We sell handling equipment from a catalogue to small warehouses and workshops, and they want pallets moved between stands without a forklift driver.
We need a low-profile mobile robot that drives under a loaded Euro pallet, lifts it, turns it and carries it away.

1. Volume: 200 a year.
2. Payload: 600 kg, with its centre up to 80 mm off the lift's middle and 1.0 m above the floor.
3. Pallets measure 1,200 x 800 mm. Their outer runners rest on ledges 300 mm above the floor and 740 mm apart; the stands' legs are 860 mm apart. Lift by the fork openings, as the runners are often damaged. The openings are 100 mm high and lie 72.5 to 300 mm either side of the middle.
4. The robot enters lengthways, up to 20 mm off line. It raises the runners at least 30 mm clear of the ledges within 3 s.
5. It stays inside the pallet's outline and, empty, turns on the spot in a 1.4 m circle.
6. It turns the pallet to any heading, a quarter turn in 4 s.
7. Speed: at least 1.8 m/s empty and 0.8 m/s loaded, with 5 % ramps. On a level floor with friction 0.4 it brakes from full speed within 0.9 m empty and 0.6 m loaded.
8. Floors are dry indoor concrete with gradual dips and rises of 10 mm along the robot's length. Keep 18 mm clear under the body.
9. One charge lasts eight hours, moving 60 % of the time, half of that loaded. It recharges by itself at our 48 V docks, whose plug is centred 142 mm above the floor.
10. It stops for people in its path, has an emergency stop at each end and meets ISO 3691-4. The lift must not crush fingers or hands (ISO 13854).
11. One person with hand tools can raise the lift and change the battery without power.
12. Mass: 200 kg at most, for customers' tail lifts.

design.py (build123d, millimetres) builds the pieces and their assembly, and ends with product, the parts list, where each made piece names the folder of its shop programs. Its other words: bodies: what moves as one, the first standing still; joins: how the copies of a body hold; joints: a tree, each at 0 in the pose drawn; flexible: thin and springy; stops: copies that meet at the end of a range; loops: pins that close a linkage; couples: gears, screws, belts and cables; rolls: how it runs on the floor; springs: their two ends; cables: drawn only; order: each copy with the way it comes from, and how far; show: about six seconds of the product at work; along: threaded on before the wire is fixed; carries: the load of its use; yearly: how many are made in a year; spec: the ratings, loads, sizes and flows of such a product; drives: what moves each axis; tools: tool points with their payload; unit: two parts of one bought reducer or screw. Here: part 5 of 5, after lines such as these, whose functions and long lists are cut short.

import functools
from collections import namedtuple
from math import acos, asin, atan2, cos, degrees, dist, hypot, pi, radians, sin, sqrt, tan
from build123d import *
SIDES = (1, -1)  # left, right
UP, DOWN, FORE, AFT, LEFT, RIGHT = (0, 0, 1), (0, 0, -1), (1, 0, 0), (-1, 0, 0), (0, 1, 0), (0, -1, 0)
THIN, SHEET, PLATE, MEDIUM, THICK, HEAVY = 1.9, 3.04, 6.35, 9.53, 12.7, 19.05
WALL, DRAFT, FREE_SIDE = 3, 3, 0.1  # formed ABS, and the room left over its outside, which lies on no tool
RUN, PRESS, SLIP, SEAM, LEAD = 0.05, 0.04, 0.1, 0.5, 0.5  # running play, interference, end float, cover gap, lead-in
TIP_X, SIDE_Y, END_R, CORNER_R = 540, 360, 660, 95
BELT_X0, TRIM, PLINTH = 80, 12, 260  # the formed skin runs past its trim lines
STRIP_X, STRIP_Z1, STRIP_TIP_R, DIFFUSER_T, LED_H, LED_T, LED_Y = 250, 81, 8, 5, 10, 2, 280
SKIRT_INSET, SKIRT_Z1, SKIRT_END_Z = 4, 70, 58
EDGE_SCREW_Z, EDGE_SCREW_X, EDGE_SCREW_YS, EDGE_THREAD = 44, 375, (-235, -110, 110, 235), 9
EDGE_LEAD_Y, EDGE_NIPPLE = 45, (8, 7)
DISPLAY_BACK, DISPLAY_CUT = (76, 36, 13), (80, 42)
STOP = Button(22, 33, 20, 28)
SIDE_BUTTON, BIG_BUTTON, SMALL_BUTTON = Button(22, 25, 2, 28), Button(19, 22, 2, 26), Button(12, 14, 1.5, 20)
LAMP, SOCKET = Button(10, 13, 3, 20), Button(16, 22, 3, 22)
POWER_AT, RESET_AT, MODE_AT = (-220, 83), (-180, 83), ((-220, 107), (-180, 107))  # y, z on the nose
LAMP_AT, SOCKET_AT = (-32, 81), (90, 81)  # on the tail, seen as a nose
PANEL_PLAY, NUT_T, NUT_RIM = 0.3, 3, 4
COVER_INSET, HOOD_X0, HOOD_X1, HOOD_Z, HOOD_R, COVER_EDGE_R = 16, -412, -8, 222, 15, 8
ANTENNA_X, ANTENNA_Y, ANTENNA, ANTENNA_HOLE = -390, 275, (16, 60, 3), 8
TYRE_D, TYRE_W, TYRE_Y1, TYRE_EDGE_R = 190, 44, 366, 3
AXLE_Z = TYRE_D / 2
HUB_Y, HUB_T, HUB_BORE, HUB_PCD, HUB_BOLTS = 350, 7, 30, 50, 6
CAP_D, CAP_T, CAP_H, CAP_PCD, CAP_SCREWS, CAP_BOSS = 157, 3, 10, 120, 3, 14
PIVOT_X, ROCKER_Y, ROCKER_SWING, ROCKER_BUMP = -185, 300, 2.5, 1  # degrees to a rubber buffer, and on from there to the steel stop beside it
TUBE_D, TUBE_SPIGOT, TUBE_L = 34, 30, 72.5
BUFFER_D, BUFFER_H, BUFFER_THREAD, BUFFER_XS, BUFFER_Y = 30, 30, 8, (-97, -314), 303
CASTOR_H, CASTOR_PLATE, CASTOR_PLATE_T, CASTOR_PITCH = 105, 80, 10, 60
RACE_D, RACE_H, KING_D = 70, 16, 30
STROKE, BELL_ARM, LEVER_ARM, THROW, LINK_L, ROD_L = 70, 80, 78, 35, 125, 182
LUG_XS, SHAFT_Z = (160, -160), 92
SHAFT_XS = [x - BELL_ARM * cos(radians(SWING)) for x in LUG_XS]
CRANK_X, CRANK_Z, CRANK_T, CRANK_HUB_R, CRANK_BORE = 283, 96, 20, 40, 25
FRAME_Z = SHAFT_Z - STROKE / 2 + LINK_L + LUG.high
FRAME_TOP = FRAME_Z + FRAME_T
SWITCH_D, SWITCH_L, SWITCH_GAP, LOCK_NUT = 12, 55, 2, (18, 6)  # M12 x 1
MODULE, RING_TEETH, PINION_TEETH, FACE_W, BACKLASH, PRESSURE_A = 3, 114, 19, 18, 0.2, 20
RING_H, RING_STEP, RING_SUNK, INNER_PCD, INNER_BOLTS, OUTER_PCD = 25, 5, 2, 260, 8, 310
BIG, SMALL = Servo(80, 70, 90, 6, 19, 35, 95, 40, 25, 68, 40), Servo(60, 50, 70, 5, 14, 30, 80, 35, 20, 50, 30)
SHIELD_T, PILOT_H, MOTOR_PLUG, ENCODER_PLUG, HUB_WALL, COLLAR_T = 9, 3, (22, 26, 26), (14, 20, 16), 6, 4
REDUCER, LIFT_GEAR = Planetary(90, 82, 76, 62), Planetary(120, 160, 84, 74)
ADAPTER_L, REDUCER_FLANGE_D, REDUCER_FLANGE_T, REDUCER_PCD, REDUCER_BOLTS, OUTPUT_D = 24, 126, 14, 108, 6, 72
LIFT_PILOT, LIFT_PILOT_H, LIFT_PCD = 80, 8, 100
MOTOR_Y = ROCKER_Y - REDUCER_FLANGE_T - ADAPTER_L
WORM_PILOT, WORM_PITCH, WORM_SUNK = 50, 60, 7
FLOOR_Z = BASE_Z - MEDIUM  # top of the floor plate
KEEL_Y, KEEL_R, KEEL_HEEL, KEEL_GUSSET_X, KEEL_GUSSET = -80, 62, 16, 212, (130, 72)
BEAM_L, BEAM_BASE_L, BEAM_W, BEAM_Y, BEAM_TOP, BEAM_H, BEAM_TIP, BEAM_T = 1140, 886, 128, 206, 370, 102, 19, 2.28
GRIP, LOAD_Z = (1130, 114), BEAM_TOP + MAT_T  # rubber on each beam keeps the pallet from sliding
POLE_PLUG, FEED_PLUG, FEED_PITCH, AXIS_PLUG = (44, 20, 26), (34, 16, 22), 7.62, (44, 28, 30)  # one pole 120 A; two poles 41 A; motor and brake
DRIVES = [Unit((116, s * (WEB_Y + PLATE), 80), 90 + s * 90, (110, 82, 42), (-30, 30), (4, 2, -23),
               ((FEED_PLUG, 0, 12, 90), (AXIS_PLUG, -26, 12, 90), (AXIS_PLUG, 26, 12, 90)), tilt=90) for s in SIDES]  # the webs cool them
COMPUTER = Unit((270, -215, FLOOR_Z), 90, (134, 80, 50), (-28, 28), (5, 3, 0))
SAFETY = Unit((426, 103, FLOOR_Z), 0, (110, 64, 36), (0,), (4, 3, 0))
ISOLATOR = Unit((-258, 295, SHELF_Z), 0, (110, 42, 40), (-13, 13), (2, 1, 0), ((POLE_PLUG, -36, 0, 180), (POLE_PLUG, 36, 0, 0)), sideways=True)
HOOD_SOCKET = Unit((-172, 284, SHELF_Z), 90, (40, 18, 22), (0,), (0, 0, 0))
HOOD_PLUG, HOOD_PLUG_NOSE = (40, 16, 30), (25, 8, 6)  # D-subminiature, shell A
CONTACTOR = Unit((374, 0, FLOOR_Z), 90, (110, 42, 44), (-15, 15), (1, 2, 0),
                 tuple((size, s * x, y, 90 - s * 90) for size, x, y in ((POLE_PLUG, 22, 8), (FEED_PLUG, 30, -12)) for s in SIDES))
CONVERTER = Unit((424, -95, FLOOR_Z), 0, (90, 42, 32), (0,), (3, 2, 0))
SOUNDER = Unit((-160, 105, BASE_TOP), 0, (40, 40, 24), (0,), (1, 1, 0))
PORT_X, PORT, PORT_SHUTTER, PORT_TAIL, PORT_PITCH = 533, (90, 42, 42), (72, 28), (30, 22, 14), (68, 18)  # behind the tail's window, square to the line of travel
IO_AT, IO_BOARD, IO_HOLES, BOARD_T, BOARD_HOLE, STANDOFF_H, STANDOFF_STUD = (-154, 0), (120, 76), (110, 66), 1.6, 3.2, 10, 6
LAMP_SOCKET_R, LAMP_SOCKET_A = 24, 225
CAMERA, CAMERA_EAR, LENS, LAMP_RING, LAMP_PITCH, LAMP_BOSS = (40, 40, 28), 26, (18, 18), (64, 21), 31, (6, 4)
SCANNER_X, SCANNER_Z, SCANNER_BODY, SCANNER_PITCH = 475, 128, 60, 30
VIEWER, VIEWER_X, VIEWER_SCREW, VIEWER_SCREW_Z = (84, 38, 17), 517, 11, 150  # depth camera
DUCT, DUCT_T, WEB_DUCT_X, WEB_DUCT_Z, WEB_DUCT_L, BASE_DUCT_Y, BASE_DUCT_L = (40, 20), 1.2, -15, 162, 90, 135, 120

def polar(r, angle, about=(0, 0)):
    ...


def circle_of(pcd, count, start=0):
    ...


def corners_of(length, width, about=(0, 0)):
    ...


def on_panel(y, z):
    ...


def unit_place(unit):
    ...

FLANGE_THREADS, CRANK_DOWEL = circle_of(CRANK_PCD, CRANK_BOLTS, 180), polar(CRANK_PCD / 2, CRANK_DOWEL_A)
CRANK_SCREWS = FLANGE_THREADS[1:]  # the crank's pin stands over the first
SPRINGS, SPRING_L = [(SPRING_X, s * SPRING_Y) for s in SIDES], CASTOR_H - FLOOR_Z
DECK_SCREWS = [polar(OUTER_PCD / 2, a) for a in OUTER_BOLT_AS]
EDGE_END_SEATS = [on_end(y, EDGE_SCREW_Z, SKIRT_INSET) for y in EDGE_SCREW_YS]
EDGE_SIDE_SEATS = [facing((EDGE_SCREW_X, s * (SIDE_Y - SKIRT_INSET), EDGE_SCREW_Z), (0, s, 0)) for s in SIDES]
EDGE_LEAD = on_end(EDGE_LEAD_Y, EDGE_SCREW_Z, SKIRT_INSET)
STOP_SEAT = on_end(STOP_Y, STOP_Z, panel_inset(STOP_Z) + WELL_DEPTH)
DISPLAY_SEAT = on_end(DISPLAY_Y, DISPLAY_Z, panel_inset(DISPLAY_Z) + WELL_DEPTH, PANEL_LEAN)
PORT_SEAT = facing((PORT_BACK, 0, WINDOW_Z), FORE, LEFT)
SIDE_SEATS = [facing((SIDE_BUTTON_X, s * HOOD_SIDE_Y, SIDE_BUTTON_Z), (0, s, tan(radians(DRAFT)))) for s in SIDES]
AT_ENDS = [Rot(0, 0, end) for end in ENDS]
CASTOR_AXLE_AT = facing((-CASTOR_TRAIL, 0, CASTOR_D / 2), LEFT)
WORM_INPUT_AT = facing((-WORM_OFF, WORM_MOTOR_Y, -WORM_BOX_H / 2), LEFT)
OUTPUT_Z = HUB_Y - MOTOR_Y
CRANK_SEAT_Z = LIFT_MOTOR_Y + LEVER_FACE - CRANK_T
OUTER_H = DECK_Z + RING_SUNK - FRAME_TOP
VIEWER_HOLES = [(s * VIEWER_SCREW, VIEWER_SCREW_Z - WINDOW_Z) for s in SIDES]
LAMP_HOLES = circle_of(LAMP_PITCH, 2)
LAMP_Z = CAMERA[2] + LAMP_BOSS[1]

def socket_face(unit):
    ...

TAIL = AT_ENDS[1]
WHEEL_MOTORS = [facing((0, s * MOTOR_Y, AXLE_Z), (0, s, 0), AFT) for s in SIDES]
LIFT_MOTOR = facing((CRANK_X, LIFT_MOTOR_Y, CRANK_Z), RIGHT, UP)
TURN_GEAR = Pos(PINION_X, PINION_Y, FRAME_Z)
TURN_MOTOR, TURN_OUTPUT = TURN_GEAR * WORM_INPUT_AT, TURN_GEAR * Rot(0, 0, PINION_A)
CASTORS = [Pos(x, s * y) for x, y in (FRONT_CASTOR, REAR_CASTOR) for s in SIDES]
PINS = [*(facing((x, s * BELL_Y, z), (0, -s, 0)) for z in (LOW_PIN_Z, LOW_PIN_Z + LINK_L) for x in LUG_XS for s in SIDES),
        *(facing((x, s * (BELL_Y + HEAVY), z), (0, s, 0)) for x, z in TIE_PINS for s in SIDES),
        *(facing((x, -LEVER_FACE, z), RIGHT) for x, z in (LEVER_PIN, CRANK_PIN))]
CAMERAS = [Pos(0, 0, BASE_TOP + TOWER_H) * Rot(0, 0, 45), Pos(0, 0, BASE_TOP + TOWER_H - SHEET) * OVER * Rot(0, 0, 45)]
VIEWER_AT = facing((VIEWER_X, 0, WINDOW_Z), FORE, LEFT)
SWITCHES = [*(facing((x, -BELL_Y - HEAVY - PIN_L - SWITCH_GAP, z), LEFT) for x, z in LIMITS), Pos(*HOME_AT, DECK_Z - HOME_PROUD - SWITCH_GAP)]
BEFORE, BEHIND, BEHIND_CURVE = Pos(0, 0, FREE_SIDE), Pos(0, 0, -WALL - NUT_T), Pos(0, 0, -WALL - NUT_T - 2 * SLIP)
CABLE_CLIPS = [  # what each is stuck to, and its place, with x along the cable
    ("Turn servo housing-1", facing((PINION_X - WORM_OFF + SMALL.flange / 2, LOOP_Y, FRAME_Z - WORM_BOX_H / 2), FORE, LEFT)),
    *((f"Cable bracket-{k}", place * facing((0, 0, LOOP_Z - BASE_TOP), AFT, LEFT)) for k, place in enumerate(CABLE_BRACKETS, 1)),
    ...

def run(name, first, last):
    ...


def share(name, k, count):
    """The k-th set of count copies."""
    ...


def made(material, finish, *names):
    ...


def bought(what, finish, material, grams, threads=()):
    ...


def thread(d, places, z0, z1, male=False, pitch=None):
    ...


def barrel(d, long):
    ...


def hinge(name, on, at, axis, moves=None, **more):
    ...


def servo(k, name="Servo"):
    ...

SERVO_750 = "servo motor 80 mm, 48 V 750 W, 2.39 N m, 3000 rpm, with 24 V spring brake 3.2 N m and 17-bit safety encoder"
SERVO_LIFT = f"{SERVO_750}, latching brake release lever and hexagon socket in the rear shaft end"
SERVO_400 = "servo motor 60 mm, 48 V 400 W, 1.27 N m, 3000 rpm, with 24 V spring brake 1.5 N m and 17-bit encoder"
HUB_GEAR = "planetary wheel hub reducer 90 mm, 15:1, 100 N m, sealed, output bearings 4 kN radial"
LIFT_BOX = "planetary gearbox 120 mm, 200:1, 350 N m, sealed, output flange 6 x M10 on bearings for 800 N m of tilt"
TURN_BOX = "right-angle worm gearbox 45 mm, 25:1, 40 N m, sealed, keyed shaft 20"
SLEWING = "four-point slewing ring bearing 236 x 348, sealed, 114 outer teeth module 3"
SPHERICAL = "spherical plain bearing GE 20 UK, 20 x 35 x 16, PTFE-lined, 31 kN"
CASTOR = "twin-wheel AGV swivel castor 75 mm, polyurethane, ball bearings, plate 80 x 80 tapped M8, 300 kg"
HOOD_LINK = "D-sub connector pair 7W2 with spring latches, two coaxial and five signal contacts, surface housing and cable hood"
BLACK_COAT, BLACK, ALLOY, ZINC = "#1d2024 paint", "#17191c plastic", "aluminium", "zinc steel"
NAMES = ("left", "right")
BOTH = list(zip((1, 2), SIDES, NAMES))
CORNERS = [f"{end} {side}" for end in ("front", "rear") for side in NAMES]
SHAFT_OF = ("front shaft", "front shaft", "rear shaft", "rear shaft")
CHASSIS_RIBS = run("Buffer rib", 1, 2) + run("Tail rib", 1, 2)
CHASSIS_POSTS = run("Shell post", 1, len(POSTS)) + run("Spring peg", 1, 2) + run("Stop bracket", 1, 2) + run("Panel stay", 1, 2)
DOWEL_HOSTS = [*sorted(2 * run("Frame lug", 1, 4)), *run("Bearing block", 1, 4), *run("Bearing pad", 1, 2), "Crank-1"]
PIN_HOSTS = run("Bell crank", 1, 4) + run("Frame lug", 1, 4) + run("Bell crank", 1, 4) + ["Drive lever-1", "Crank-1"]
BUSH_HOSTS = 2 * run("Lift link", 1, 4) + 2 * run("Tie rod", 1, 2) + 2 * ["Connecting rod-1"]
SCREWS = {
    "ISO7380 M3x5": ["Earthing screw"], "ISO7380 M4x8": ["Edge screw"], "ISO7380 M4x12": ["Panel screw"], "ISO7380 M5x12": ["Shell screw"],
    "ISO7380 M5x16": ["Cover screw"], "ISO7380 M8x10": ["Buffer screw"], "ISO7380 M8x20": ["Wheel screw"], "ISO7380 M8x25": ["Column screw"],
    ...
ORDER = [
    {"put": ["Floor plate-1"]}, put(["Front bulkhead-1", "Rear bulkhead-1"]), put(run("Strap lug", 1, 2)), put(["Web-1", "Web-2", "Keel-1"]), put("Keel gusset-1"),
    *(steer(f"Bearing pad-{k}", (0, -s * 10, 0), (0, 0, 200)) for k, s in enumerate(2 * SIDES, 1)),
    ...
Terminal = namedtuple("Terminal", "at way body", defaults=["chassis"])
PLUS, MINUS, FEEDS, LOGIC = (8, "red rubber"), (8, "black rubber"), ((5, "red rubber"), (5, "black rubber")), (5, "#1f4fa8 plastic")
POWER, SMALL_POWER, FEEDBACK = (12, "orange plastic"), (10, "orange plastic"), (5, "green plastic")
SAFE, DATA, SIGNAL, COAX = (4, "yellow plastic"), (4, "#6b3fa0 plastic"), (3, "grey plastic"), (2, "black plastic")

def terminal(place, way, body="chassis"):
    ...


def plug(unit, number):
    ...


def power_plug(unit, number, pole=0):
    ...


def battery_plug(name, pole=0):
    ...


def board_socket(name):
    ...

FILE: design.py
def motor_plugs(place, m, ways, body="chassis"):
    """The outlets of a servo's power and encoder plugs."""
    outlets = []
    for size, back, way in zip((MOTOR_PLUG, ENCODER_PLUG), (m.brake_l / 2, m.brake_l + m.encoder_l / 2), ways):
        reach = sum(abs(Vector(way).dot(axis.direction)) * side / 2 for axis, side in zip((place.x_axis, place.y_axis, place.z_axis), size))
        outlets.append(terminal(Pos(Vector(way) * reach) * place * Pos((m.flange + size[0]) / 2, 0, -m.motor_l - back), way, body))
    return outlets


def behind(seat, deep, way):
    return terminal(seat * Pos(0, 0, -deep), way)


def cable(kind, start, end, route):
    """A cable laid along the axes, with bends of three diameters' radius. Each word of the route is a leg: its axis, and where it ends
    (no number: in line with the far terminal). The leg marked ~ hangs free between a moving body and the chassis."""
    d, finish = kind
    corners, free = [Vector(start.at)], None
    for k, leg in enumerate(route.split()):
        if leg[0] == "~":
            free, leg = k, leg[1:]
        at = list(corners[-1])
        for word in leg.split(","):
            axis = "xyz".index(word[0])
            at[axis] = float(word[1:] or end.at[axis])
        corners.append(Vector(at))
    corners.append(Vector(end.at))
    ways = [(b - a).normalized() for a, b in zip(corners, corners[1:])]
    through = [(start.body, corners[0], ways[0])]
    for k, corner in enumerate(corners[1:-1]):
        bend = 3 * d * tan(radians(ways[k].get_angle(ways[k + 1])) / 2)
        setback = (corners[free + 1] - corners[free]).length / 2 if free and free in (k, k + 1) else bend
        for leg, side in ((k, -1), (k + 1, 1)):
            at = corner + ways[leg] * side * setback
            if leg != free and (at - through[-1][1]).length > SEAM and (at - corners[-1]).length > SEAM:
                through.append((start.body if free and leg < free else "chassis", at, ways[leg]))
    through.append((end.body, corners[-1], ways[-1]))
    return {"d": d, "finish": finish, "through": [[body, tuple(at), tuple(way)] for body, at, way in through]}


WHEEL_PLUGS = [motor_plugs(place, BIG, (AFT, AFT), f"{side} rocker") for place, side in zip(WHEEL_MOTORS, NAMES)]
LIFT_PLUGS, TURN_PLUGS = motor_plugs(LIFT_MOTOR, BIG, (AFT, AFT)), motor_plugs(TURN_MOTOR, SMALL, (LEFT, DOWN), "lift frame")
STOP_LEADS = [behind(end * STOP_SEAT, STOP.deep, way) for end, way in zip(AT_ENDS, (RIGHT, FORE))]
EDGE_LEADS = [behind(end * EDGE_LEAD, EDGE_NIPPLE[1], way) for end, way in zip(AT_ENDS, (AFT, FORE))]
VIEWER_LEAD, DISPLAY_LEAD = terminal(VIEWER_AT * Pos(-VIEWER[0] / 2, 0, VIEWER[2] / 4), RIGHT), behind(TAIL * DISPLAY_SEAT * BEFORE, DISPLAY_BACK[2], FORE)
CAMERA_LEADS = [terminal(place * Pos(0, 0, CAMERA[2] / 2) * Pos(polar(CAMERA_EAR + 1, LAMP_SOCKET_A + 180)), way) for place, way in zip(CAMERAS, (LEFT, RIGHT))]
LAMP_LEADS = [terminal(place * Pos(*polar(LAMP_SOCKET_R, LAMP_SOCKET_A), LAMP_Z + 2.5 * BOARD_T), way) for place, way in zip(CAMERAS, (RIGHT, LEFT))]
LIGHT_LEADS = {corner: Terminal((e * (STRIP_X + LED_H), s * (SIDE_Y - SKIRT_INSET - LED_T), STRIP_Z1 - SEAM - LED_H / 2), (0, -s, 0)) for corner, (e, s) in zip(CORNERS, corners_of(2, 2))}
PORT_LEADS = [terminal(TAIL * PORT_SEAT * Pos(-PORT_TAIL[0] / 2, k * FEED_PITCH, WALL - PORT_TAIL[2]), LEFT) for k in (0, -1, 1)]  # plus, minus, pilot
HOOD_CORES = {"left button": 9, "right button": 3, "right antenna": -3, "left antenna": -9}  # along the connector
SOCKET_LEADS = {name: terminal(unit_place(HOOD_SOCKET) * Pos(u, -HOOD_SOCKET.size[1] / 2, TRIM), FORE) for name, u in HOOD_CORES.items()}
HOOD_LEADS = {name: terminal(unit_place(HOOD_SOCKET) * socket_face(HOOD_SOCKET) * Pos(u, 0, HOOD_PLUG[2]), UP) for name, u in HOOD_CORES.items()}

ANTENNA_LEADS = [Terminal((ANTENNA_X, s * ANTENNA_Y, HOOD_Z), DOWN) for s in SIDES]
SCANNER_LEADS = [Terminal((SCANNER_X - SCANNER_BODY / 2, s * TRIM, SCANNER_Z + 2 * TRIM), AFT) for s in SIDES]
HOME_LEAD = terminal(SWITCHES[2] * Pos(0, 0, -SWITCH_L), DOWN, "lift frame")

CABLES = [
    # 48 V
    cable(PLUS, battery_plug("plus"), power_plug(ISOLATOR, 0), "x-360 y,z"),
    cable(MINUS, battery_plug("minus"), power_plug(CONTACTOR, 1), "x-360 y-250,z152 x-160 x-135,y-244,z158 x325 x,y-185 y-102 z"),
    cable(PLUS, power_plug(ISOLATOR, 1), power_plug(CONTACTOR, 0), "x-150 x-120,y244,z158 x150 x190,z166 x325 x,y185,z160 y102 z"),
    cable(FEEDS[0], power_plug(CONTACTOR, 3, 1), power_plug(DRIVES[1], 0, 1), "y-90 z135 y-250 x y"),
    cable(FEEDS[1], power_plug(CONTACTOR, 3, -1), power_plug(DRIVES[1], 0, -1), "y-90 z155 y-250 x y"),
    cable(FEEDS[0], power_plug(CONTACTOR, 2, 1), power_plug(DRIVES[0], 0, 1), "y130 z162 y251 x y"),
    cable(FEEDS[1], power_plug(CONTACTOR, 2, -1), power_plug(DRIVES[0], 0, -1), "y130 z170 y250 x150 y x"),
    cable(LOGIC, plug(CONVERTER, 3), plug(CONTACTOR, 0), "z105 x,y"),
    # charge and its pilot
    cable(FEEDS[0], PORT_LEADS[0], battery_plug("charge", 1), "y,z"),
    cable(FEEDS[1], PORT_LEADS[1], battery_plug("charge", -1), "y,z"),
    cable(SIGNAL, PORT_LEADS[2], plug(ISOLATOR, 1), "y245 x-380 z175 x z"),
    cable(SIGNAL, plug(ISOLATOR, 0), battery_plug("pilot"), "y245 z170 x z"),
    # motors and encoders
    cable(POWER, WHEEL_PLUGS[0][0], power_plug(DRIVES[0], 2), "~x-112 y270 x-96,z160 x48 x,y"),
    cable(FEEDBACK, WHEEL_PLUGS[0][1], plug(DRIVES[0], 7), "~x-100 y135,z110 y260 z157 x y315 z"),
    cable(POWER, WHEEL_PLUGS[1][0], power_plug(DRIVES[1], 1), "~x-112 y-270 x-96,z160 x48 x,y"),
    cable(FEEDBACK, WHEEL_PLUGS[1][1], plug(DRIVES[1], 4), "~x-100 y-135,z110 y-251 z157 x y-315 z"),
    cable(POWER, LIFT_PLUGS[0], power_plug(DRIVES[0], 1), "x245 x215,y234 x,y,z166"),
    cable(FEEDBACK, LIFT_PLUGS[1], plug(DRIVES[0], 4), "x250 y315 z x"),
    cable(SMALL_POWER, TURN_PLUGS[0], power_plug(DRIVES[1], 2), "y8 ~x-76,z182 y-100 y-165,z111,x-86 y-259,z103 x-80,z165 x95 x,y"),
    cable(FEEDBACK, TURN_PLUGS[1], plug(DRIVES[1], 5), "z145 y-110 y-75,z164,x-186 y0 ~x-83,z176 y-90 y-155,z125,x-97 y-245 x-130 y-285 z162 y-251 x z130 y-315 z"),
    # 24 V
    cable(LOGIC, plug(CONVERTER, 0), plug(COMPUTER, 4), "z130 y x"),
    cable(LOGIC, plug(CONVERTER, 4), plug(SAFETY, 1), "z100 x465 y x"),
    cable(LOGIC, plug(CONVERTER, 5), plug(DRIVES[0], 0), "z95 y110 x350 z50 x230 y245 z90 x180 y315 x z"),
    cable(LOGIC, plug(CONVERTER, 1), plug(DRIVES[1], 3), "z130 y-250 x250 y-315 z x"),
    cable(LOGIC, plug(CONVERTER, 2), board_socket("supply"), "z130 x380 z95 x350 y-145 x165 z60 y-55 x-55 z90 y x"),
    # stop circuit
    cable(SAFE, plug(SAFETY, 11), STOP_LEADS[0], "z x485 y180 x"),
    cable(SAFE, plug(SAFETY, 8), STOP_LEADS[1], "z135 x360 y-245 x65 y-270 z168 x-110 z140 y-245 x-440 y z"),
    cable(SAFE, plug(SAFETY, 3), EDGE_LEADS[0], "z95 y20 z y"),
    cable(SAFE, plug(SAFETY, 4), EDGE_LEADS[1], "z140 y225 x245 y255 x95 z165 x-375 y165 z x-490 y"),
    cable(SAFE, plug(SAFETY, 7), SCANNER_LEADS[0], "z105 y55 x430 y z"),
    cable(SAFE, plug(SAFETY, 6), behind(on_panel(*RESET_AT), BIG_BUTTON.deep, AFT), "z110 x465 y z"),
    cable(SAFE, plug(SAFETY, 10), behind(on_panel(*MODE_AT[1]), SMALL_BUTTON.deep, AFT), "z x470 y"),
    cable(SAFE, plug(SAFETY, 0), plug(CONTACTOR, 1), "z105 x y"),
    cable(SAFE, plug(SAFETY, 9), plug(DRIVES[0], 1), "z155 x370 y250 x255 y315 z x"),
    cable(SAFE, plug(SAFETY, 2), plug(DRIVES[1], 2), "z95 y45 z140 x350 y-130 x250 y-320 z x"),
    # data
    cable(DATA, plug(SAFETY, 5), plug(COMPUTER, 3), "z100 y30 x350 y-130 z130 x y"),
    cable(DATA, plug(COMPUTER, 10), plug(DRIVES[1], 7), "z110 x175 z y-310 x"),
    cable(DATA, plug(DRIVES[1], 6), plug(DRIVES[0], 5), "y-315 x245 z145 y-130 x350 y130 x240 z120 y320 z x"),
    cable(DATA, plug(DRIVES[0], 6), battery_plug("data"), "y315 z165 y250 x-370 y185 z x"),
    cable(DATA, plug(COMPUTER, 9), board_socket("bus"), "z110 y-140 x170 z65 y-85 x145 y-50 x35 z90 x-50 y x"),
    cable(DATA, plug(COMPUTER, 2), SCANNER_LEADS[1], "z x350 y"),
    cable(DATA, plug(COMPUTER, 1), VIEWER_LEAD, "z x480 y-90 x"),
    cable(DATA, plug(COMPUTER, 8), DISPLAY_LEAD, "z135 y-130 x350 y130 z160 x245 y155 z135 y260 x95 z165 x-460 z y"),
    cable(DATA, plug(COMPUTER, 14), CAMERA_LEADS[0], "z110 x225 z85 y-145 x175 z60 x140 y-60 x30 z y40 x"),
    cable(DATA, plug(COMPUTER, 13), CAMERA_LEADS[1], "z115 y-150 z90 x165 z65 x140 y-55 x z"),
    cable(DATA, plug(COMPUTER, 5), behind(TAIL * on_panel(*SOCKET_AT), SOCKET.deep, FORE), "z167 y-280 x130 y-250 x-130 z140 x-445 y-170 z45 x-490 y z"),
    cable(SIGNAL, plug(COMPUTER, 0), behind(on_panel(*MODE_AT[0]), SMALL_BUTTON.deep, AFT), "z130 x460 z y"),
    cable(COAX, plug(COMPUTER, 12), SOCKET_LEADS["right antenna"], "z105 x215 z85 y-150 x175 z62 x135 y-65 x-55 y30 z90 x-120 y z"),
    cable(COAX, plug(COMPUTER, 7), SOCKET_LEADS["left antenna"], "z130 x285 y-125 x350 y240 z157 x175 y252 x-125 z y"),
    # on and off
    cable(SIGNAL, behind(on_panel(*POWER_AT), BIG_BUTTON.deep, AFT), battery_plug("enable"), "x455 y-242 z165 x-175 z185 x y-195 z"),
    # IO board
    cable(SIGNAL, HOME_LEAD, board_socket("home"), "z185 y-69,x-185,z177 y0 ~x-84,z189 y-75 x-102 z115 y x"),
    cable(SIGNAL, behind(SWITCHES[0], SWITCH_L, RIGHT), board_socket("lift down"), "y-285 x-105 z70 y-55 x-165 y z90 x"),
    cable(SIGNAL, behind(SWITCHES[1], SWITCH_L, RIGHT), board_socket("lift up"), "y-285 z68 x-100 y z90 x"),
    cable(SIGNAL, SOCKET_LEADS["left button"], board_socket("left button"), "x-105 z70 y z90 x"),
    cable(SIGNAL, SOCKET_LEADS["right button"], board_socket("right button"), "x-100 z70 y25 z95 x-145 z75 y x"),
    cable(SIGNAL, LIGHT_LEADS["front left"], board_socket("front left lights"), "y345 x130 z125 y250 z155 x-90 z70 y40 z100 y z80 x"),
    cable(SIGNAL, LIGHT_LEADS["front right"], board_socket("front right lights"), "y-315 z130 y-295 z90 y-155 x185 z55 y-85 x-50 z75 y x"),
    cable(SIGNAL, LIGHT_LEADS["rear left"], board_socket("rear left lights"), "y325 x-210 z125 y247 x-95 z70 y-10 x-160 y z90 x"),
    cable(SIGNAL, LIGHT_LEADS["rear right"], board_socket("rear right lights"), "y-325 x-210 z130 y-245 x-95 z70 y z90 x"),
    cable(SIGNAL, LAMP_LEADS[0], board_socket("upper lamps"), "y-35 x-45 z85 y x"),
    cable(SIGNAL, LAMP_LEADS[1], board_socket("lower lamps"), "y50 x-60 x-85,y x"),
    cable(SIGNAL, plug(SOUNDER, 0), board_socket("sounder"), "z105 y z75 x"),
    cable(SIGNAL, behind(TAIL * on_panel(*LAMP_AT), LAMP.deep, FORE), board_socket("charge lamp"), "x-485 z40 y170 x-395 z120 x-330 y245 x-125 y225 z65 x-105 y z85 x"),
    # the hood's own leads, which come off with it
    cable(SIGNAL, HOOD_LEADS["left button"], behind(SIDE_SEATS[0], SIDE_BUTTON.deep, RIGHT), "z x"),
    cable(SIGNAL, HOOD_LEADS["right button"], behind(SIDE_SEATS[1], SIDE_BUTTON.deep, LEFT), "z208 y251 x-336 y-285 x,z"),
    cable(COAX, HOOD_LEADS["right antenna"], ANTENNA_LEADS[1], "z204 y255 x-341 y x"),
    cable(COAX, HOOD_LEADS["left antenna"], ANTENNA_LEADS[0], "z200 y259 x y"),
]

product = {
    "name": "Low-profile lifting AMR, 600 kg, with pallet beams",
    "yearly": 200,
    "pieces": {
        **made("structural steel S355", BLACK_COAT, "Floor plate", "Front bulkhead", "Rear bulkhead", "Web", "Keel", "Pivot lug", "Castor rail", "Castor shelf", "Bearing pad",
               "Keel gusset", "Buffer rib", "Stop bracket", "Panel stay", "Rocker plate", "Rocker tube", "Castor arm"),
        **made("mild steel S235", BLACK_COAT, "Skirt", "Shell post", "Battery tray", "Pallet beam", "Beam end", "Beam rib", "Beam foot"),
        **made("mild steel S235", ZINC, "Pin keeper", "Battery strap", "Camera tower", "Cable bracket", "Scanner bracket", "Power shelf"),
        **made("structural steel S355", ZINC, "Bell crank", "Drive lever", "Lift link", "Tie rod", "Connecting rod"),
        **made("alloy steel 42CrMo4", "blackened steel", "Crank", "Cross shaft"),
        **made("case-hardening steel 16MnCr5", "ground steel", "Link pin", "Pivot pin", "Guide column", "Pinion"),
        **made("aluminium 6061-T6", ALLOY, "Bearing block", "Frame lug", "Guide housing", "Lift base", "Lift frame", "Deck plate", "Short spacer", "Long spacer", "Rear spacer"),
        **made("ABS", "#f1f3f4 plastic", "Belt shell"),
        **made("ABS", BLACK, "Front cover", "Rear hood", "Nose panel", "Tail panel", "Hood catch"),
        **made("PETG", BLACK, "Wheel arch", "Wheel cap", "Gear guard"),
        **made("ductile iron", BLACK_COAT, "Wheel hub"),
        **made("TPU", "#737a84 plastic", "Tyre"),
        **made("rubber NBR", "black rubber", "Rest pad", "Stop pad", "Deck mat", "Grip strip"),
        **made("acrylic", "#0c0e11 plastic", "End window"),  # black, passes the depth camera's infrared
        **made("acrylic", "smoked clear plastic", "Display window"),  # grey tint, passes half of the display's light
        **made("acrylic", "#3df0a6 plastic", "Light diffuser"),
        **made("acrylic", "#ec7a3c plastic", "Reflector"),
        **made("acrylic", "clear", "Deck window", "Floor window"),
        **made("FR4", "green plastic", "IO board", "Lamp ring"),
        **made("structural steel S355", BLACK_COAT, "Pivot cap", "Strap lug", "Spring peg", "Tail rib", "Port bracket"),
        **made("ABS", BLACK, "Front lid", "Lid rest", "Isolator flap"),
        **made("spring steel", "blackened steel", "Rocker spring"),
        **{name: {"bought": size, "finish": "blackened steel"} for size, names in SCREWS.items() for name in names},
        **{f"{name} {part}": bought(what, finish, material, round(grams * part_share))
           for name, what, grams in (("Servo", SERVO_750, 3100), ("Lift servo", SERVO_LIFT, 3200), ("Turn servo", SERVO_400, 1600))
           for part, finish, material, part_share in (("housing", "black paint", ALLOY, 0.2), ("stator", "copper", "electrical steel and copper", 0.33), ("rotor", "steel", "steel", 0.24),
                                                      ("brake", "black paint", "steel", 0.19), ("encoder", BLACK, "PA6", 0.04))},
        "Wheel reducer housing": bought(HUB_GEAR, "steel", "steel", 2000, thread(6, circle_of(BIG.pcd, 4, 45), 0, 15) + thread(8, circle_of(REDUCER_PCD, REDUCER_BOLTS), ADAPTER_L + REDUCER_FLANGE_T, ADAPTER_L)),
        "Wheel reducer sun": bought(HUB_GEAR, "steel", "steel", 180),
        "Wheel reducer carrier": bought(HUB_GEAR, "steel", "steel", 1200, thread(8, circle_of(HUB_PCD, HUB_BOLTS), OUTPUT_Z, OUTPUT_Z - 16)),
        "Lift gearbox housing": bought(LIFT_BOX, "steel", "steel", 4400, thread(6, circle_of(BIG.pcd, 4, 45), 0, 15) + thread(10, circle_of(LIFT_PCD, 4, 45), LIFT_GEAR.long, LIFT_GEAR.long - 20)),
        "Lift gearbox sun": bought(LIFT_BOX, "steel", "steel", 180),
        "Lift gearbox carrier": bought(LIFT_BOX, "steel", "steel", 3600, thread(10, FLANGE_THREADS, CRANK_SEAT_Z, CRANK_SEAT_Z - 20)),
        "Turn gearbox housing": bought(TURN_BOX, ALLOY, ALLOY, 1250, thread(5, [WORM_INPUT_AT * Pos(p) for p in circle_of(SMALL.pcd, 4, 45)], 0, 12.5) + thread(6, corners_of(WORM_PITCH, WORM_PITCH), 0, -15)),
        "Turn gearbox worm": bought(TURN_BOX, "steel", "steel", 240),
        "Turn gearbox output": bought(TURN_BOX, "steel", "steel", 800),
        "Slewing inner ring": bought(SLEWING, "steel", "steel", 3700),
        "Slewing gear ring": bought(SLEWING, "steel", "steel", 5100, thread(8, DECK_SCREWS, OUTER_H, RING_STEP)),
        "Castor plate": bought(CASTOR, ZINC, "steel", 580, thread(8, corners_of(CASTOR_PITCH, CASTOR_PITCH), CASTOR_H, CASTOR_H - CASTOR_PLATE_T)),
        "Castor fork": bought(CASTOR, ZINC, "steel", 620),
        "Castor wheels": bought(CASTOR, "#737a84 plastic", "polyurethane", 450),
        "Rocker buffer": bought("rubber buffer mount 30 x 30 M8, two tapped holes", "black rubber", "rubber NR", 48,  # one solid with its two steel plates
                                thread(8, [(0, 0)], 0, BUFFER_THREAD) + thread(8, [(0, 0)], BUFFER_H, BUFFER_H - BUFFER_THREAD)),
        "Link bush": bought("flanged composite bush 20 x 23 x 11.5, flange 30", "tin-plated steel", "steel with bronze and PTFE lining", 12),
        "Rocker bush": bought("flanged composite bush 20 x 23 x 21.5, flange 30", "tin-plated steel", "steel with bronze and PTFE lining", 20),
        "Shaft bearing outer ring": bought(SPHERICAL, "steel", "bearing steel with PTFE lining", 30),
        "Shaft bearing inner ring": bought(SPHERICAL, "chrome", "bearing steel", 35),
        "Guide bush": bought("wrapped composite bush 25 x 28 x 25", "tin-plated steel", "steel with bronze and PTFE lining", 24),
        "Circlip": {**bought("shaft circlip DIN 471 20 x 1.2, groove 19 x 1.3", "blackened spring steel", "spring steel", 1.3), "flexible": True},
        "Pin washer": bought("shim ring 20 x 28 x 1, steel, DIN 988", "steel", "steel strip, cold rolled", 2.4),
        "Pinion key": bought("square-ended parallel key DIN6885 B 6 x 6 x 14, steel C45", "steel", "steel C45", 4),
        "Standoff": bought("male-female hexagon standoff M3 x 10 + 6, brass", "brass", "brass", 2, thread(3, [(0, 0)], 0, -STANDOFF_STUD, male=True) + thread(3, [(0, 0)], STANDOFF_H, WALL)),
        "Battery": bought("LiFePO4 battery pack 48 V 36 Ah, 100 A peak, with BMS protection, shunt, contactor, enable input, thermistor, and a charge input with its own contactor, 32 A fuse and pilot",
                          "#27466e paint", "steel", 16000),
        "Servo drive": bought("two-axis servo drive 48 V, 2 x 20 A, 60 A peak, CANopen, safe stop 1, safely limited speed, safe torque off, safe brake control, 24 V logic and brake supply", "black paint", ALLOY, 560),
        "Navigation computer": bought("fanless navigation computer 24 V 25 W with motion controller, IMU and Wi-Fi radio", ALLOY, ALLOY, 750),
        "Safety controller": bought("two-channel safety controller 24 V 4 W", "#e8c21a plastic", "PC", 260),
        "Sounder": bought("sounder 24 V 2 W", BLACK, "ABS", 45),
        "Fused isolator": bought("lockable battery isolator switch 60 V DC 100 A with 80 A main fuse and auxiliary contact", "#b3261e plastic", "PBT-GF30", 280),
        "Contactor": bought("safety contactor 48 V 100 A, coil 24 V 2 W, with precharge resistor, mirror contact, two 40 A output fuses and a 5 A branch fuse", BLACK, "PBT-GF30", 450),
        "Converter": bought("isolated DC-DC converter 48 V to 24 V 6 A", ALLOY, ALLOY, 250),
        "Laser scanner": bought("safety laser scanner 270 degrees, 24 V 5 W", "#0c0e11 plastic", ALLOY, 480, thread(4, corners_of(SCANNER_PITCH, SCANNER_PITCH), 0, 8)),
        "Depth camera": bought("time-of-flight depth camera 24 V 5 W", "black paint", ALLOY, 110, thread(4, VIEWER_HOLES, 0, 8)),
        "Display": bought("status display 4 inch with self-adhesive rim, 24 V 1 W", "black paint", ALLOY, 90),
        "Code camera": bought("code-reading camera 24 V 2 W", "black paint", ALLOY, 95, thread(3, LAMP_HOLES, LAMP_Z, LAMP_Z - 6)),
        "Position switch": bought("inductive proximity sensor M12 x 1, 4 mm, 24 V", "nickel", "brass", 28, barrel(SWITCH_D, SWITCH_L)),
        "Contact edge": bought("pressure-sensitive safety edge 27 x 14, clipped from outside into a tapped carrier rail, curved to order, 8k2", "black rubber", "rubber EPDM on aluminium", 420,
                               thread(4, EDGE_END_SEATS + EDGE_SIDE_SEATS, 0, EDGE_THREAD)),
        "LED strip": bought("red and green LED strip potted in clear polyurethane, common anode, 24 V 2 W", "white plastic", "polyurethane", 8),  # bonded face-on with clear tape
        "Stop button": bought("emergency stop button 22 mm, short body, 33 mm head, twist release, 2 NC", "#c8202a plastic", "PA6", 35, barrel(STOP.d, STOP.deep)),
        "Side button": bought("ring-lit push button 22 mm, momentary, 24 V", "stainless steel", "stainless steel", 32, barrel(SIDE_BUTTON.d, SIDE_BUTTON.deep)),
        "Power button": bought("push button 19 mm, latching, 24 V", "stainless steel", "stainless steel", 24, barrel(BIG_BUTTON.d, BIG_BUTTON.deep)),
        "Reset button": bought("blue push button 19 mm, momentary, 24 V", "#2438c8 plastic", ALLOY, 16, barrel(BIG_BUTTON.d, BIG_BUTTON.deep)),
        "Mode button": bought("push button 12 mm, momentary, 24 V", "stainless steel", "stainless steel", 9, barrel(SMALL_BUTTON.d, SMALL_BUTTON.deep)),
        "Charge lamp": bought("red LED pilot lamp 10 mm, 24 V 0.3 W", "#f02a32 plastic", "PC", 4, barrel(LAMP.d, LAMP.deep)),
        "Service socket": bought("USB panel socket, M16 barrel", "#0c0e11 plastic", "PA6", 12, barrel(SOCKET.d, SOCKET.deep)),
        **{f"Panel nut M{b.d}": bought(f"thin panel nut M{b.d} x 1", "nickel", "brass", b.d / 5, thread(b.d, [(0, 0)], 0, NUT_T, pitch=1)) for b in (STOP, BIG_BUTTON, SMALL_BUTTON, LAMP, SOCKET)},
        "Charging port": bought("charging socket 60 V 25 A with spring shutter, floating contacts and pilot pin", BLACK, "PA6-GF30", 190, thread(5, corners_of(*PORT_PITCH), 0, 10)),
        "Hood socket": bought(HOOD_LINK, "grey plastic", "PA6", 25),
        "Hood plug": bought(HOOD_LINK, "grey plastic", "PA6", 25),
        "Flap magnet": bought("neodymium disc magnet 10 x 3, N42, 18 N", "nickel", "neodymium", 1.8),
        "Cable clip": bought("self-adhesive cable clip 24 x 24, for bundles to 20 mm", "white plastic", "PA6", 2),
        **{name: bought(f"self-adhesive wiring duct 40 x 20 with lid, cut {long} long", "grey plastic", "PVC", long / 5) for name, long in (("Web duct", WEB_DUCT_L), ("Base duct", BASE_DUCT_L))},
        "Web grommet": bought("adhesive-lined edge grommet strip for 6.4 plate, cut 255 long", "black rubber", "rubber EPDM", 5.1),
        "Strap pad": bought("self-adhesive foam tape 30 x 5, cut 60 long", "black rubber", "foam", 1.5),
        "Antenna": bought("flat self-adhesive Wi-Fi antenna", "#9aa3a8 plastic", "ABS", 6),
        "Earthing strap": bought("conductive earthing drag strap 20 x 2", "black plastic", "PVC", 5),
    },
    "bodies": {
        "chassis": ["Floor plate-1"],
        **{f"{side} rocker": [f"Rocker plate-{k}", f"Rocker tube-{k}", f"Castor arm-{k}", f"Spring peg-{k + 2}", f"Castor plate-{k + 2}", f"Wheel reducer housing-{k}", *servo(k)[:4], *share("Rocker bush", k, 2),
                              *share("Rear castor screw", k, 4), *share("Servo screw", k, 4), *share("Reducer screw", k, REDUCER_BOLTS)] for k, _, side in BOTH},
        **{f"{side} wheel": [f"Wheel hub-{k}", f"Tyre-{k}", f"Wheel reducer carrier-{k}", f"Wheel cap-{k}", f"Reflector-{k}", *share("Wheel screw", k, HUB_BOLTS), *share("Cap screw", k, CAP_SCREWS)]
           for k, _, side in BOTH},
        **{f"{side} rotor": [f"Servo rotor-{k}", f"Wheel reducer sun-{k}"] for k, _, side in BOTH},
        **{f"{corner} swivel": [f"Castor fork-{k}"] for k, corner in enumerate(CORNERS, 1)},
        **{f"{corner} castor": [f"Castor wheels-{k}"] for k, corner in enumerate(CORNERS, 1)},
        "lift frame": ["Lift frame-1", "Slewing inner ring-1", "Turn gearbox housing-1", "Position switch-3", "Switch nut-5", *servo(1, "Turn servo")[:4], *run("Guide column", 1, 2), *run("Stop pad", 1, 2),
                       *run("Column screw", 1, 2), *run("Frame lug", 1, 4), *run("Lug screw", 1, 8), *run("Link pin", 5, 8), *run("Circlip", 5, 8), *run("Ring screw", 1, INNER_BOLTS),
                       *run("Turn gearbox screw", 1, 4), *run("Turn servo screw", 1, 4), "Gear guard-1", *run("Guard screw", 1, 2), *run("Pin washer", 5, 8), *run("Dowel", 1, 8), "Cable clip-1"],
        "front shaft": ["Cross shaft-1", "Drive lever-1", "Short spacer-1", "Long spacer-1", *run("Bell crank", 1, 2), *run("Shaft bearing inner ring", 1, 2),
                        *(f"Hub set screw-{k}" for k in (1, 2, 5)), *(f"{n}-{k}" for n in ("Link pin", "Pin washer", "Circlip") for k in (1, 2, 9, 10, 13))],
        "rear shaft": ["Cross shaft-2", "Rear spacer-1", *run("Bell crank", 3, 4), *run("Shaft bearing inner ring", 3, 4),
                       *run("Hub set screw", 3, 4), *(f"{n}-{k}" for n in ("Link pin", "Pin washer", "Circlip") for k in (3, 4, 11, 12))],
        **{f"{corner} link": [f"Lift link-{k}", f"Link bush-{k}", f"Link bush-{k + 4}"] for k, corner in enumerate(CORNERS, 1)},
        **{f"{side} tie rod": [f"Tie rod-{k}", f"Link bush-{k + 8}", f"Link bush-{k + 10}"] for k, _, side in BOTH},
        "connecting rod": ["Connecting rod-1", *run("Link bush", 13, 14)],
        "crank": ["Crank-1", "Lift gearbox carrier-1", "Dowel-15", *run("Crank screw", 1, len(CRANK_SCREWS)), "Link pin-14", "Pin washer-14", "Circlip-14"],
        "lift rotor": ["Lift servo rotor-1", "Lift gearbox sun-1"],
        "deck": ["Deck plate-1", "Slewing gear ring-1", "Deck mat-1", "Deck window-1", "Home target-1", *run("Deck screw", 1, 8), *run("Pallet beam", 1, 2), *run("Beam end", 1, 4),
                 *run("Beam rib", 1, 8), *run("Beam foot", 1, 8), *run("Beam screw", 1, 8), *run("Grip strip", 1, 2)],
        "pinion": ["Pinion-1", "Turn gearbox output-1", "Pinion key-1", "Circlip-15"],
        "turn rotor": ["Turn servo rotor-1", "Turn gearbox worm-1"],
    },
    "joins": [
        # MAG fillet welds, stitched on the thin sheet, with the floor clamped to a flat table; posts, pegs and tenons are welded from the back;
        # the four pads are welded while clamped to one flat jig plate; a rocker's tube is welded at its shoulder only, on the inboard side
        *([copy, "Floor plate-1", "weld"] for copy in ("Front bulkhead-1", "Rear bulkhead-1", "Keel-1", "Battery tray-1", *run("Web", 1, 2), *run("Pivot lug", 1, 2),
                                                       *run("Castor rail", 1, 2), *run("Skirt", 1, 2), *run("Bearing pad", 1, 4), *CHASSIS_RIBS, *CHASSIS_POSTS)),
        *([copy, wall, "weld"] for copy in ("Web-1", "Web-2") for wall in ("Front bulkhead-1", "Rear bulkhead-1")),
        ["Keel-1", "Front bulkhead-1", "weld"], ["Keel gusset-1", "Front bulkhead-1", "weld"], ["Keel gusset-1", "Keel-1", "weld"],
        *([f"{piece}-{k}", other.format(k), "weld"] for k in (1, 2) for piece, *others in (
            ("Castor rail", "Front bulkhead-1", "Castor shelf-{}"), ("Strap lug", "Web-{}", "Rear bulkhead-1"), ("Pivot lug", "Rear bulkhead-1", "Buffer rib-{}"),
            ("Buffer rib", "Web-{}"), ("Pivot cap", "Web-{}", "Pivot lug-{}", "Buffer rib-{}", "Rear bulkhead-1"), ("Tail rib", "Rear bulkhead-1", "Port bracket-1"),
            ("Rocker plate", "Rocker tube-{}", "Castor arm-{}")) for other in others),
        *([f"Spring peg-{k + 2}", f"Castor arm-{k}", "weld"] for k in (1, 2)),
        *([f"Bearing pad-{k}", f"Web-{2 - k % 2}", "weld"] for k in range(1, 5)),
        *([copy, f"Pallet beam-{k}", "weld"] for k in (1, 2) for copy in share("Beam end", k, 2) + share("Beam rib", k, 4) + share("Beam foot", k, 4)),
        *([f"Link pin-{k}", host, "press"] for k, host in enumerate(PIN_HOSTS, 1)),
        *([f"Link bush-{k}", host, "press"] for k, host in enumerate(BUSH_HOSTS, 1)),
        *([f"Shaft bearing outer ring-{k}", f"Bearing block-{k}", "press"] for k in range(1, 5)),
        *([f"Shaft bearing inner ring-{k}", f"Cross shaft-{(k + 1) // 2}", "press"] for k in range(1, 5)),
        *([f"Dowel-{k}", host, "press"] for k, host in enumerate(DOWEL_HOSTS, 1)),
        *([copy, f"{host}-{k}", "press"] for bush, host in (("Rocker bush", "Rocker tube"), ("Guide bush", "Guide housing")) for k in (1, 2) for copy in share(bush, k, 2)),
        *([f"Tyre-{k}", f"Wheel hub-{k}", "overmould"] for k in (1, 2)),
        *([f"{a}-{k}", b.format(k), "glue"] for k in (1, 2) for a, b in (("Reflector", "Wheel cap-{}"), ("Hood catch", "Rear hood-1"), ("Rest pad", "Guide housing-{}"), ("Antenna", "Rear hood-1"),
                                                                          ("Stop pad", "Guide column-{}"), ("Strap pad", "Battery strap-1"), ("Web grommet", "Web-{}"), ("Web duct", "Web-{}"),
                                                                          ("Base duct", "Lift base-1"), ("Grip strip", "Pallet beam-{}"), ("Lid rest", "Front cover-1"), ("Flap magnet", "Isolator flap-1"))),
        ["End window-1", "Belt shell-1", "glue"], ["Display-1", "Tail panel-1", "glue"], ["Display window-1", "Display-1", "glue"],
        *([f"Flap magnet-{k}", "Power shelf-1", "magnet"] for k in (1, 2)),
        *([f"Light diffuser-{k}", other, "glue"] for k in range(1, 5) for other in (f"Skirt-{(k + 1) // 2}", f"LED strip-{k}")),
        *([f"Cable clip-{k}", host, "glue"] for k, (host, _) in enumerate(CABLE_CLIPS, 1)),
        ["Deck mat-1", "Deck plate-1", "glue"], ["Deck window-1", "Deck plate-1", "glue"], ["Floor window-1", "Floor plate-1", "glue"],
    ],
    "joints": [
        {"name": "lift", "type": "slide", "on": "chassis", "moves": "lift frame", "at": (0, 0, FRAME_Z), "axis": UP, "range": [0, STROKE]},
        hinge("deck turn", "lift frame", (0, 0, FRAME_TOP + RING_H / 2), UP, "deck"),
        # A rocker has no catch: the floor sets it against its spring, and it swings over a dip or a sill, or with the robot raised.
        *(hinge(f"{side} rocker", "chassis", (PIVOT_X, s * (ROCKER_Y + THICK - TUBE_L / 2), AXLE_Z), LEFT, range=[-ROCKER_SWING, ROCKER_SWING], holds_by="load") for _, s, side in BOTH),
        *(hinge(f"{side} wheel", f"{side} rocker", (0, s * (TYRE_Y1 - TYRE_W / 2), AXLE_Z), LEFT) for _, s, side in BOTH),
        *(hinge(f"{side} rotor", f"{side} rocker", (0, s * MOTOR_Y, AXLE_Z), LEFT) for _, s, side in BOTH),
        *(hinge(f"{corner} swivel", on, (c * Pos(0, 0, CASTOR_H - RACE_H)).position, UP) for corner, c, on in zip(CORNERS, CASTORS, ("chassis", "chassis", "left rocker", "right rocker"))),
        *(hinge(f"{corner} castor", f"{corner} swivel", (c * CASTOR_AXLE_AT).position, LEFT) for corner, c in zip(CORNERS, CASTORS)),
        # Shafts, links and rods swing 52 degrees and the crank 154, as the loops make them; they are listed with no range
        *(hinge(name, "chassis", (x, 0, SHAFT_Z), LEFT) for name, x in zip(SHAFT_OF[1:3], SHAFT_XS)),
        *(hinge(f"{corner} link", on, pin.position, LEFT) for corner, on, pin in zip(CORNERS, SHAFT_OF, PINS)),
        *(hinge(f"{side} tie rod", "front shaft", pin.position, LEFT) for side, pin in zip(NAMES, PINS[8:10])),
        hinge("connecting rod", "front shaft", PINS[12].position, LEFT),
        hinge("crank", "chassis", (CRANK_X, KEEL_Y, CRANK_Z), LEFT),
        hinge("lift rotor", "chassis", LIFT_MOTOR.position, LEFT),
        hinge("pinion", "lift frame", TURN_GEAR.position, UP),
        hinge("turn rotor", "lift frame", TURN_MOTOR.position, LEFT),
    ],
    "loops": [
        *({"between": [f"{corner} link", "lift frame"], "at": tuple(pin.position), "axis": LEFT} for corner, pin in zip(CORNERS, PINS[4:8])),
        *({"between": [f"{side} tie rod", "rear shaft"], "at": tuple(pin.position), "axis": LEFT} for side, pin in zip(NAMES, PINS[10:12])),
        {"between": ["connecting rod", "crank"], "at": tuple(PINS[13].position), "axis": LEFT},
    ],
    "couples": [
        # A bought gear unit is its housing, input and output, without planets, teeth or bearings
        *({"follows": f"{side} rotor", "drive": f"{side} wheel", "ratio": 15, "between": [f"Wheel reducer sun-{k}", f"Wheel reducer carrier-{k}"], "unit": True} for k, _, side in BOTH),
        {"follows": "lift rotor", "drive": "crank", "ratio": 200, "between": ["Lift gearbox sun-1", "Lift gearbox carrier-1"], "unit": True},
        {"follows": "pinion", "drive": "deck turn", "ratio": -RING_TEETH / PINION_TEETH, "between": ["Pinion-1", "Slewing gear ring-1"]},
        {"follows": "turn rotor", "drive": "pinion", "ratio": 25, "between": ["Turn gearbox worm-1", "Turn gearbox output-1"], "unit": True},
    ],
    "stops": [
        {"joint": "lift", "at": 0, "between": ["Lift frame-1", "Rest pad-1"]},
        {"joint": "lift", "at": STROKE, "between": ["Stop pad-1", "Guide housing-1"]},
        *({"joint": f"{side} rocker", "at": way * ROCKER_SWING, "between": [f"Rocker plate-{k}", buffer]} for k, _, side in BOTH for way, buffer in zip(SIDES, share("Rocker buffer", k, 2))),
    ],
    "springs": [{"copy": f"Rocker spring-{k}", "from": ["chassis", (*SPRINGS[k - 1], FLOOR_Z)], "to": [f"{side} rocker", (*SPRINGS[k - 1], CASTOR_H)]} for k, _, side in BOTH],
    # Wheels: 2.39 N m x 15 x 0.9, three times that at peak. Deck: 1.27 N m x 25 x 6 x 0.75; the gearbox's 40 N m limits its peak.
    # Lift: the gearbox's 350 N m (half as much again at peak) on the 35 mm crank x 0.87, given as the slide's least force and mean speed
    "drives": [
        *({"joint": f"{side} wheel", "by": [f"Servo stator-{k}", f"Servo rotor-{k}"], "rated": 32, "peak": 96, "speed": 1200, "brake": True} for k, _, side in BOTH),
        {"joint": "lift", "by": ["Lift servo stator-1", "Lift servo rotor-1"], "rated": 8700, "peak": 13000, "speed": 40, "brake": True},
        {"joint": "deck turn", "by": ["Turn servo stator-1", "Turn servo rotor-1"], "rated": 140, "peak": 230, "speed": 90, "brake": True},
    ],
    "tools": [{"on": "Deck plate-1", "at": (0, 0, LOAD_Z), "payload_kg": 600}],
    "carries": [{"on": run("Grip strip", 1, 2), "newtons": 5900}],

    "rolls": {"along": FORE, "wheels": [*([f"{side} wheel", f"Tyre-{k}"] for k, _, side in BOTH), *([f"{corner} castor", f"Castor wheels-{k}"] for k, corner in enumerate(CORNERS, 1))]},
    # Rails
    #   48 V traction: battery (36 Ah, 100 A peak) > 16 mm2 red > isolator with 80 A fuse > contactor, and 16 mm2 black straight to the contactor's return bar;
    #                  contactor > a 40 A fuse and 6 mm2 red and black to each drive. A drive holds its supply current to 35 A, and to 50 A for 3 s
    #   48 V branch:   5 A fuse ahead of the contactor's main contact > converter
    #   Charge:        port (25 A, shuttered, on the centre line) > 6 mm2 red and black > the battery's own switched input with its 32 A fuse. The input is dead
    #                  until the pilot loop closes: port's pilot pin > isolator's auxiliary contact > battery
    #   24 V logic:    converter (6 A) > a blue cable each to the computer (1.6 A, with cameras and display), the safety controller (0.6 A, with scanner
    #                  and coil), the IO board (0.7 A) and both drives (1.2 A each, with two brakes)
    #   3.3 V:         regulator on the IO board (0.1 A)
    # On and off: the power button closes the battery's enable input, and the battery's own contactor then feeds every rail
    # Motors: an orange cable (4 x 2.5 mm2, the deck turn's 4 x 1.5, and a brake pair) and a green encoder cable each; the drives switch the 24 V brakes
    #   left drive:  left wheel and lift (20 A, 60 A peak each).   right drive: right wheel (20 A, 60 A peak) and deck turn (11 A, 33 A peak)
    # Stop circuit, yellow, two channels: both stop buttons, both contact edges, the scanner and the reset button are inputs of the safety controller.
    #   It has both drives ramp down (safe stop 1), then takes their torque off, sets the spring brakes and drops the contactor.
    #   Deck down: 2 m/s, and a ramp of 2.6 m/s2 that stops it in 0.77 m. Deck up, by the lift's safety encoder: 1 m/s, and 1.0 m/s2 for 0.5 m. It starts at 0.5 m/s2.
    #   The scanner looks ahead and to the sides, so the robot turns on the spot to go back; reverse is a docking creep, safely limited to 0.15 m/s.
    #   The inner mode button, while it is held, has the safety controller release the wheel brakes for pushing the robot
    # Data, violet: CAN from the computer through both drives to the battery, and to the IO board; the computer also reads the scanner,
    #   the safety controller, the three cameras, the service socket and the outer mode button, and feeds the display and the antennas
    # IO board, grey, 2 or 3 x 0.14 mm2: four light strips, two lamp rings, sounder and charge lamp out; lift up, lift down, deck home and side buttons in.
    #   The side buttons (five cores) and both antennas are wired on the hood to one plug, whose socket stands behind the flap
    "cables": CABLES,  # each is drawn as its sheath, whatever its cores, and without its plugs
    "order": ORDER,
    "show": [{"light": True, "seconds": 0.3}, {"move": {"roll": 400}, "seconds": 1.2}, {"move": {"lift": STROKE}, "seconds": 1.8}, {"move": {"deck turn": 90}, "seconds": 1.1},
             {"move": {"roll": 800}, "seconds": 1.2}, {"move": {"lift": 0, "deck turn": 0}, "seconds": 1.8}],
    "spec": {"size": [BEAM_L, 740, LOAD_Z], "grams": 158000, "volts": 48, "run_hours": 8},
}
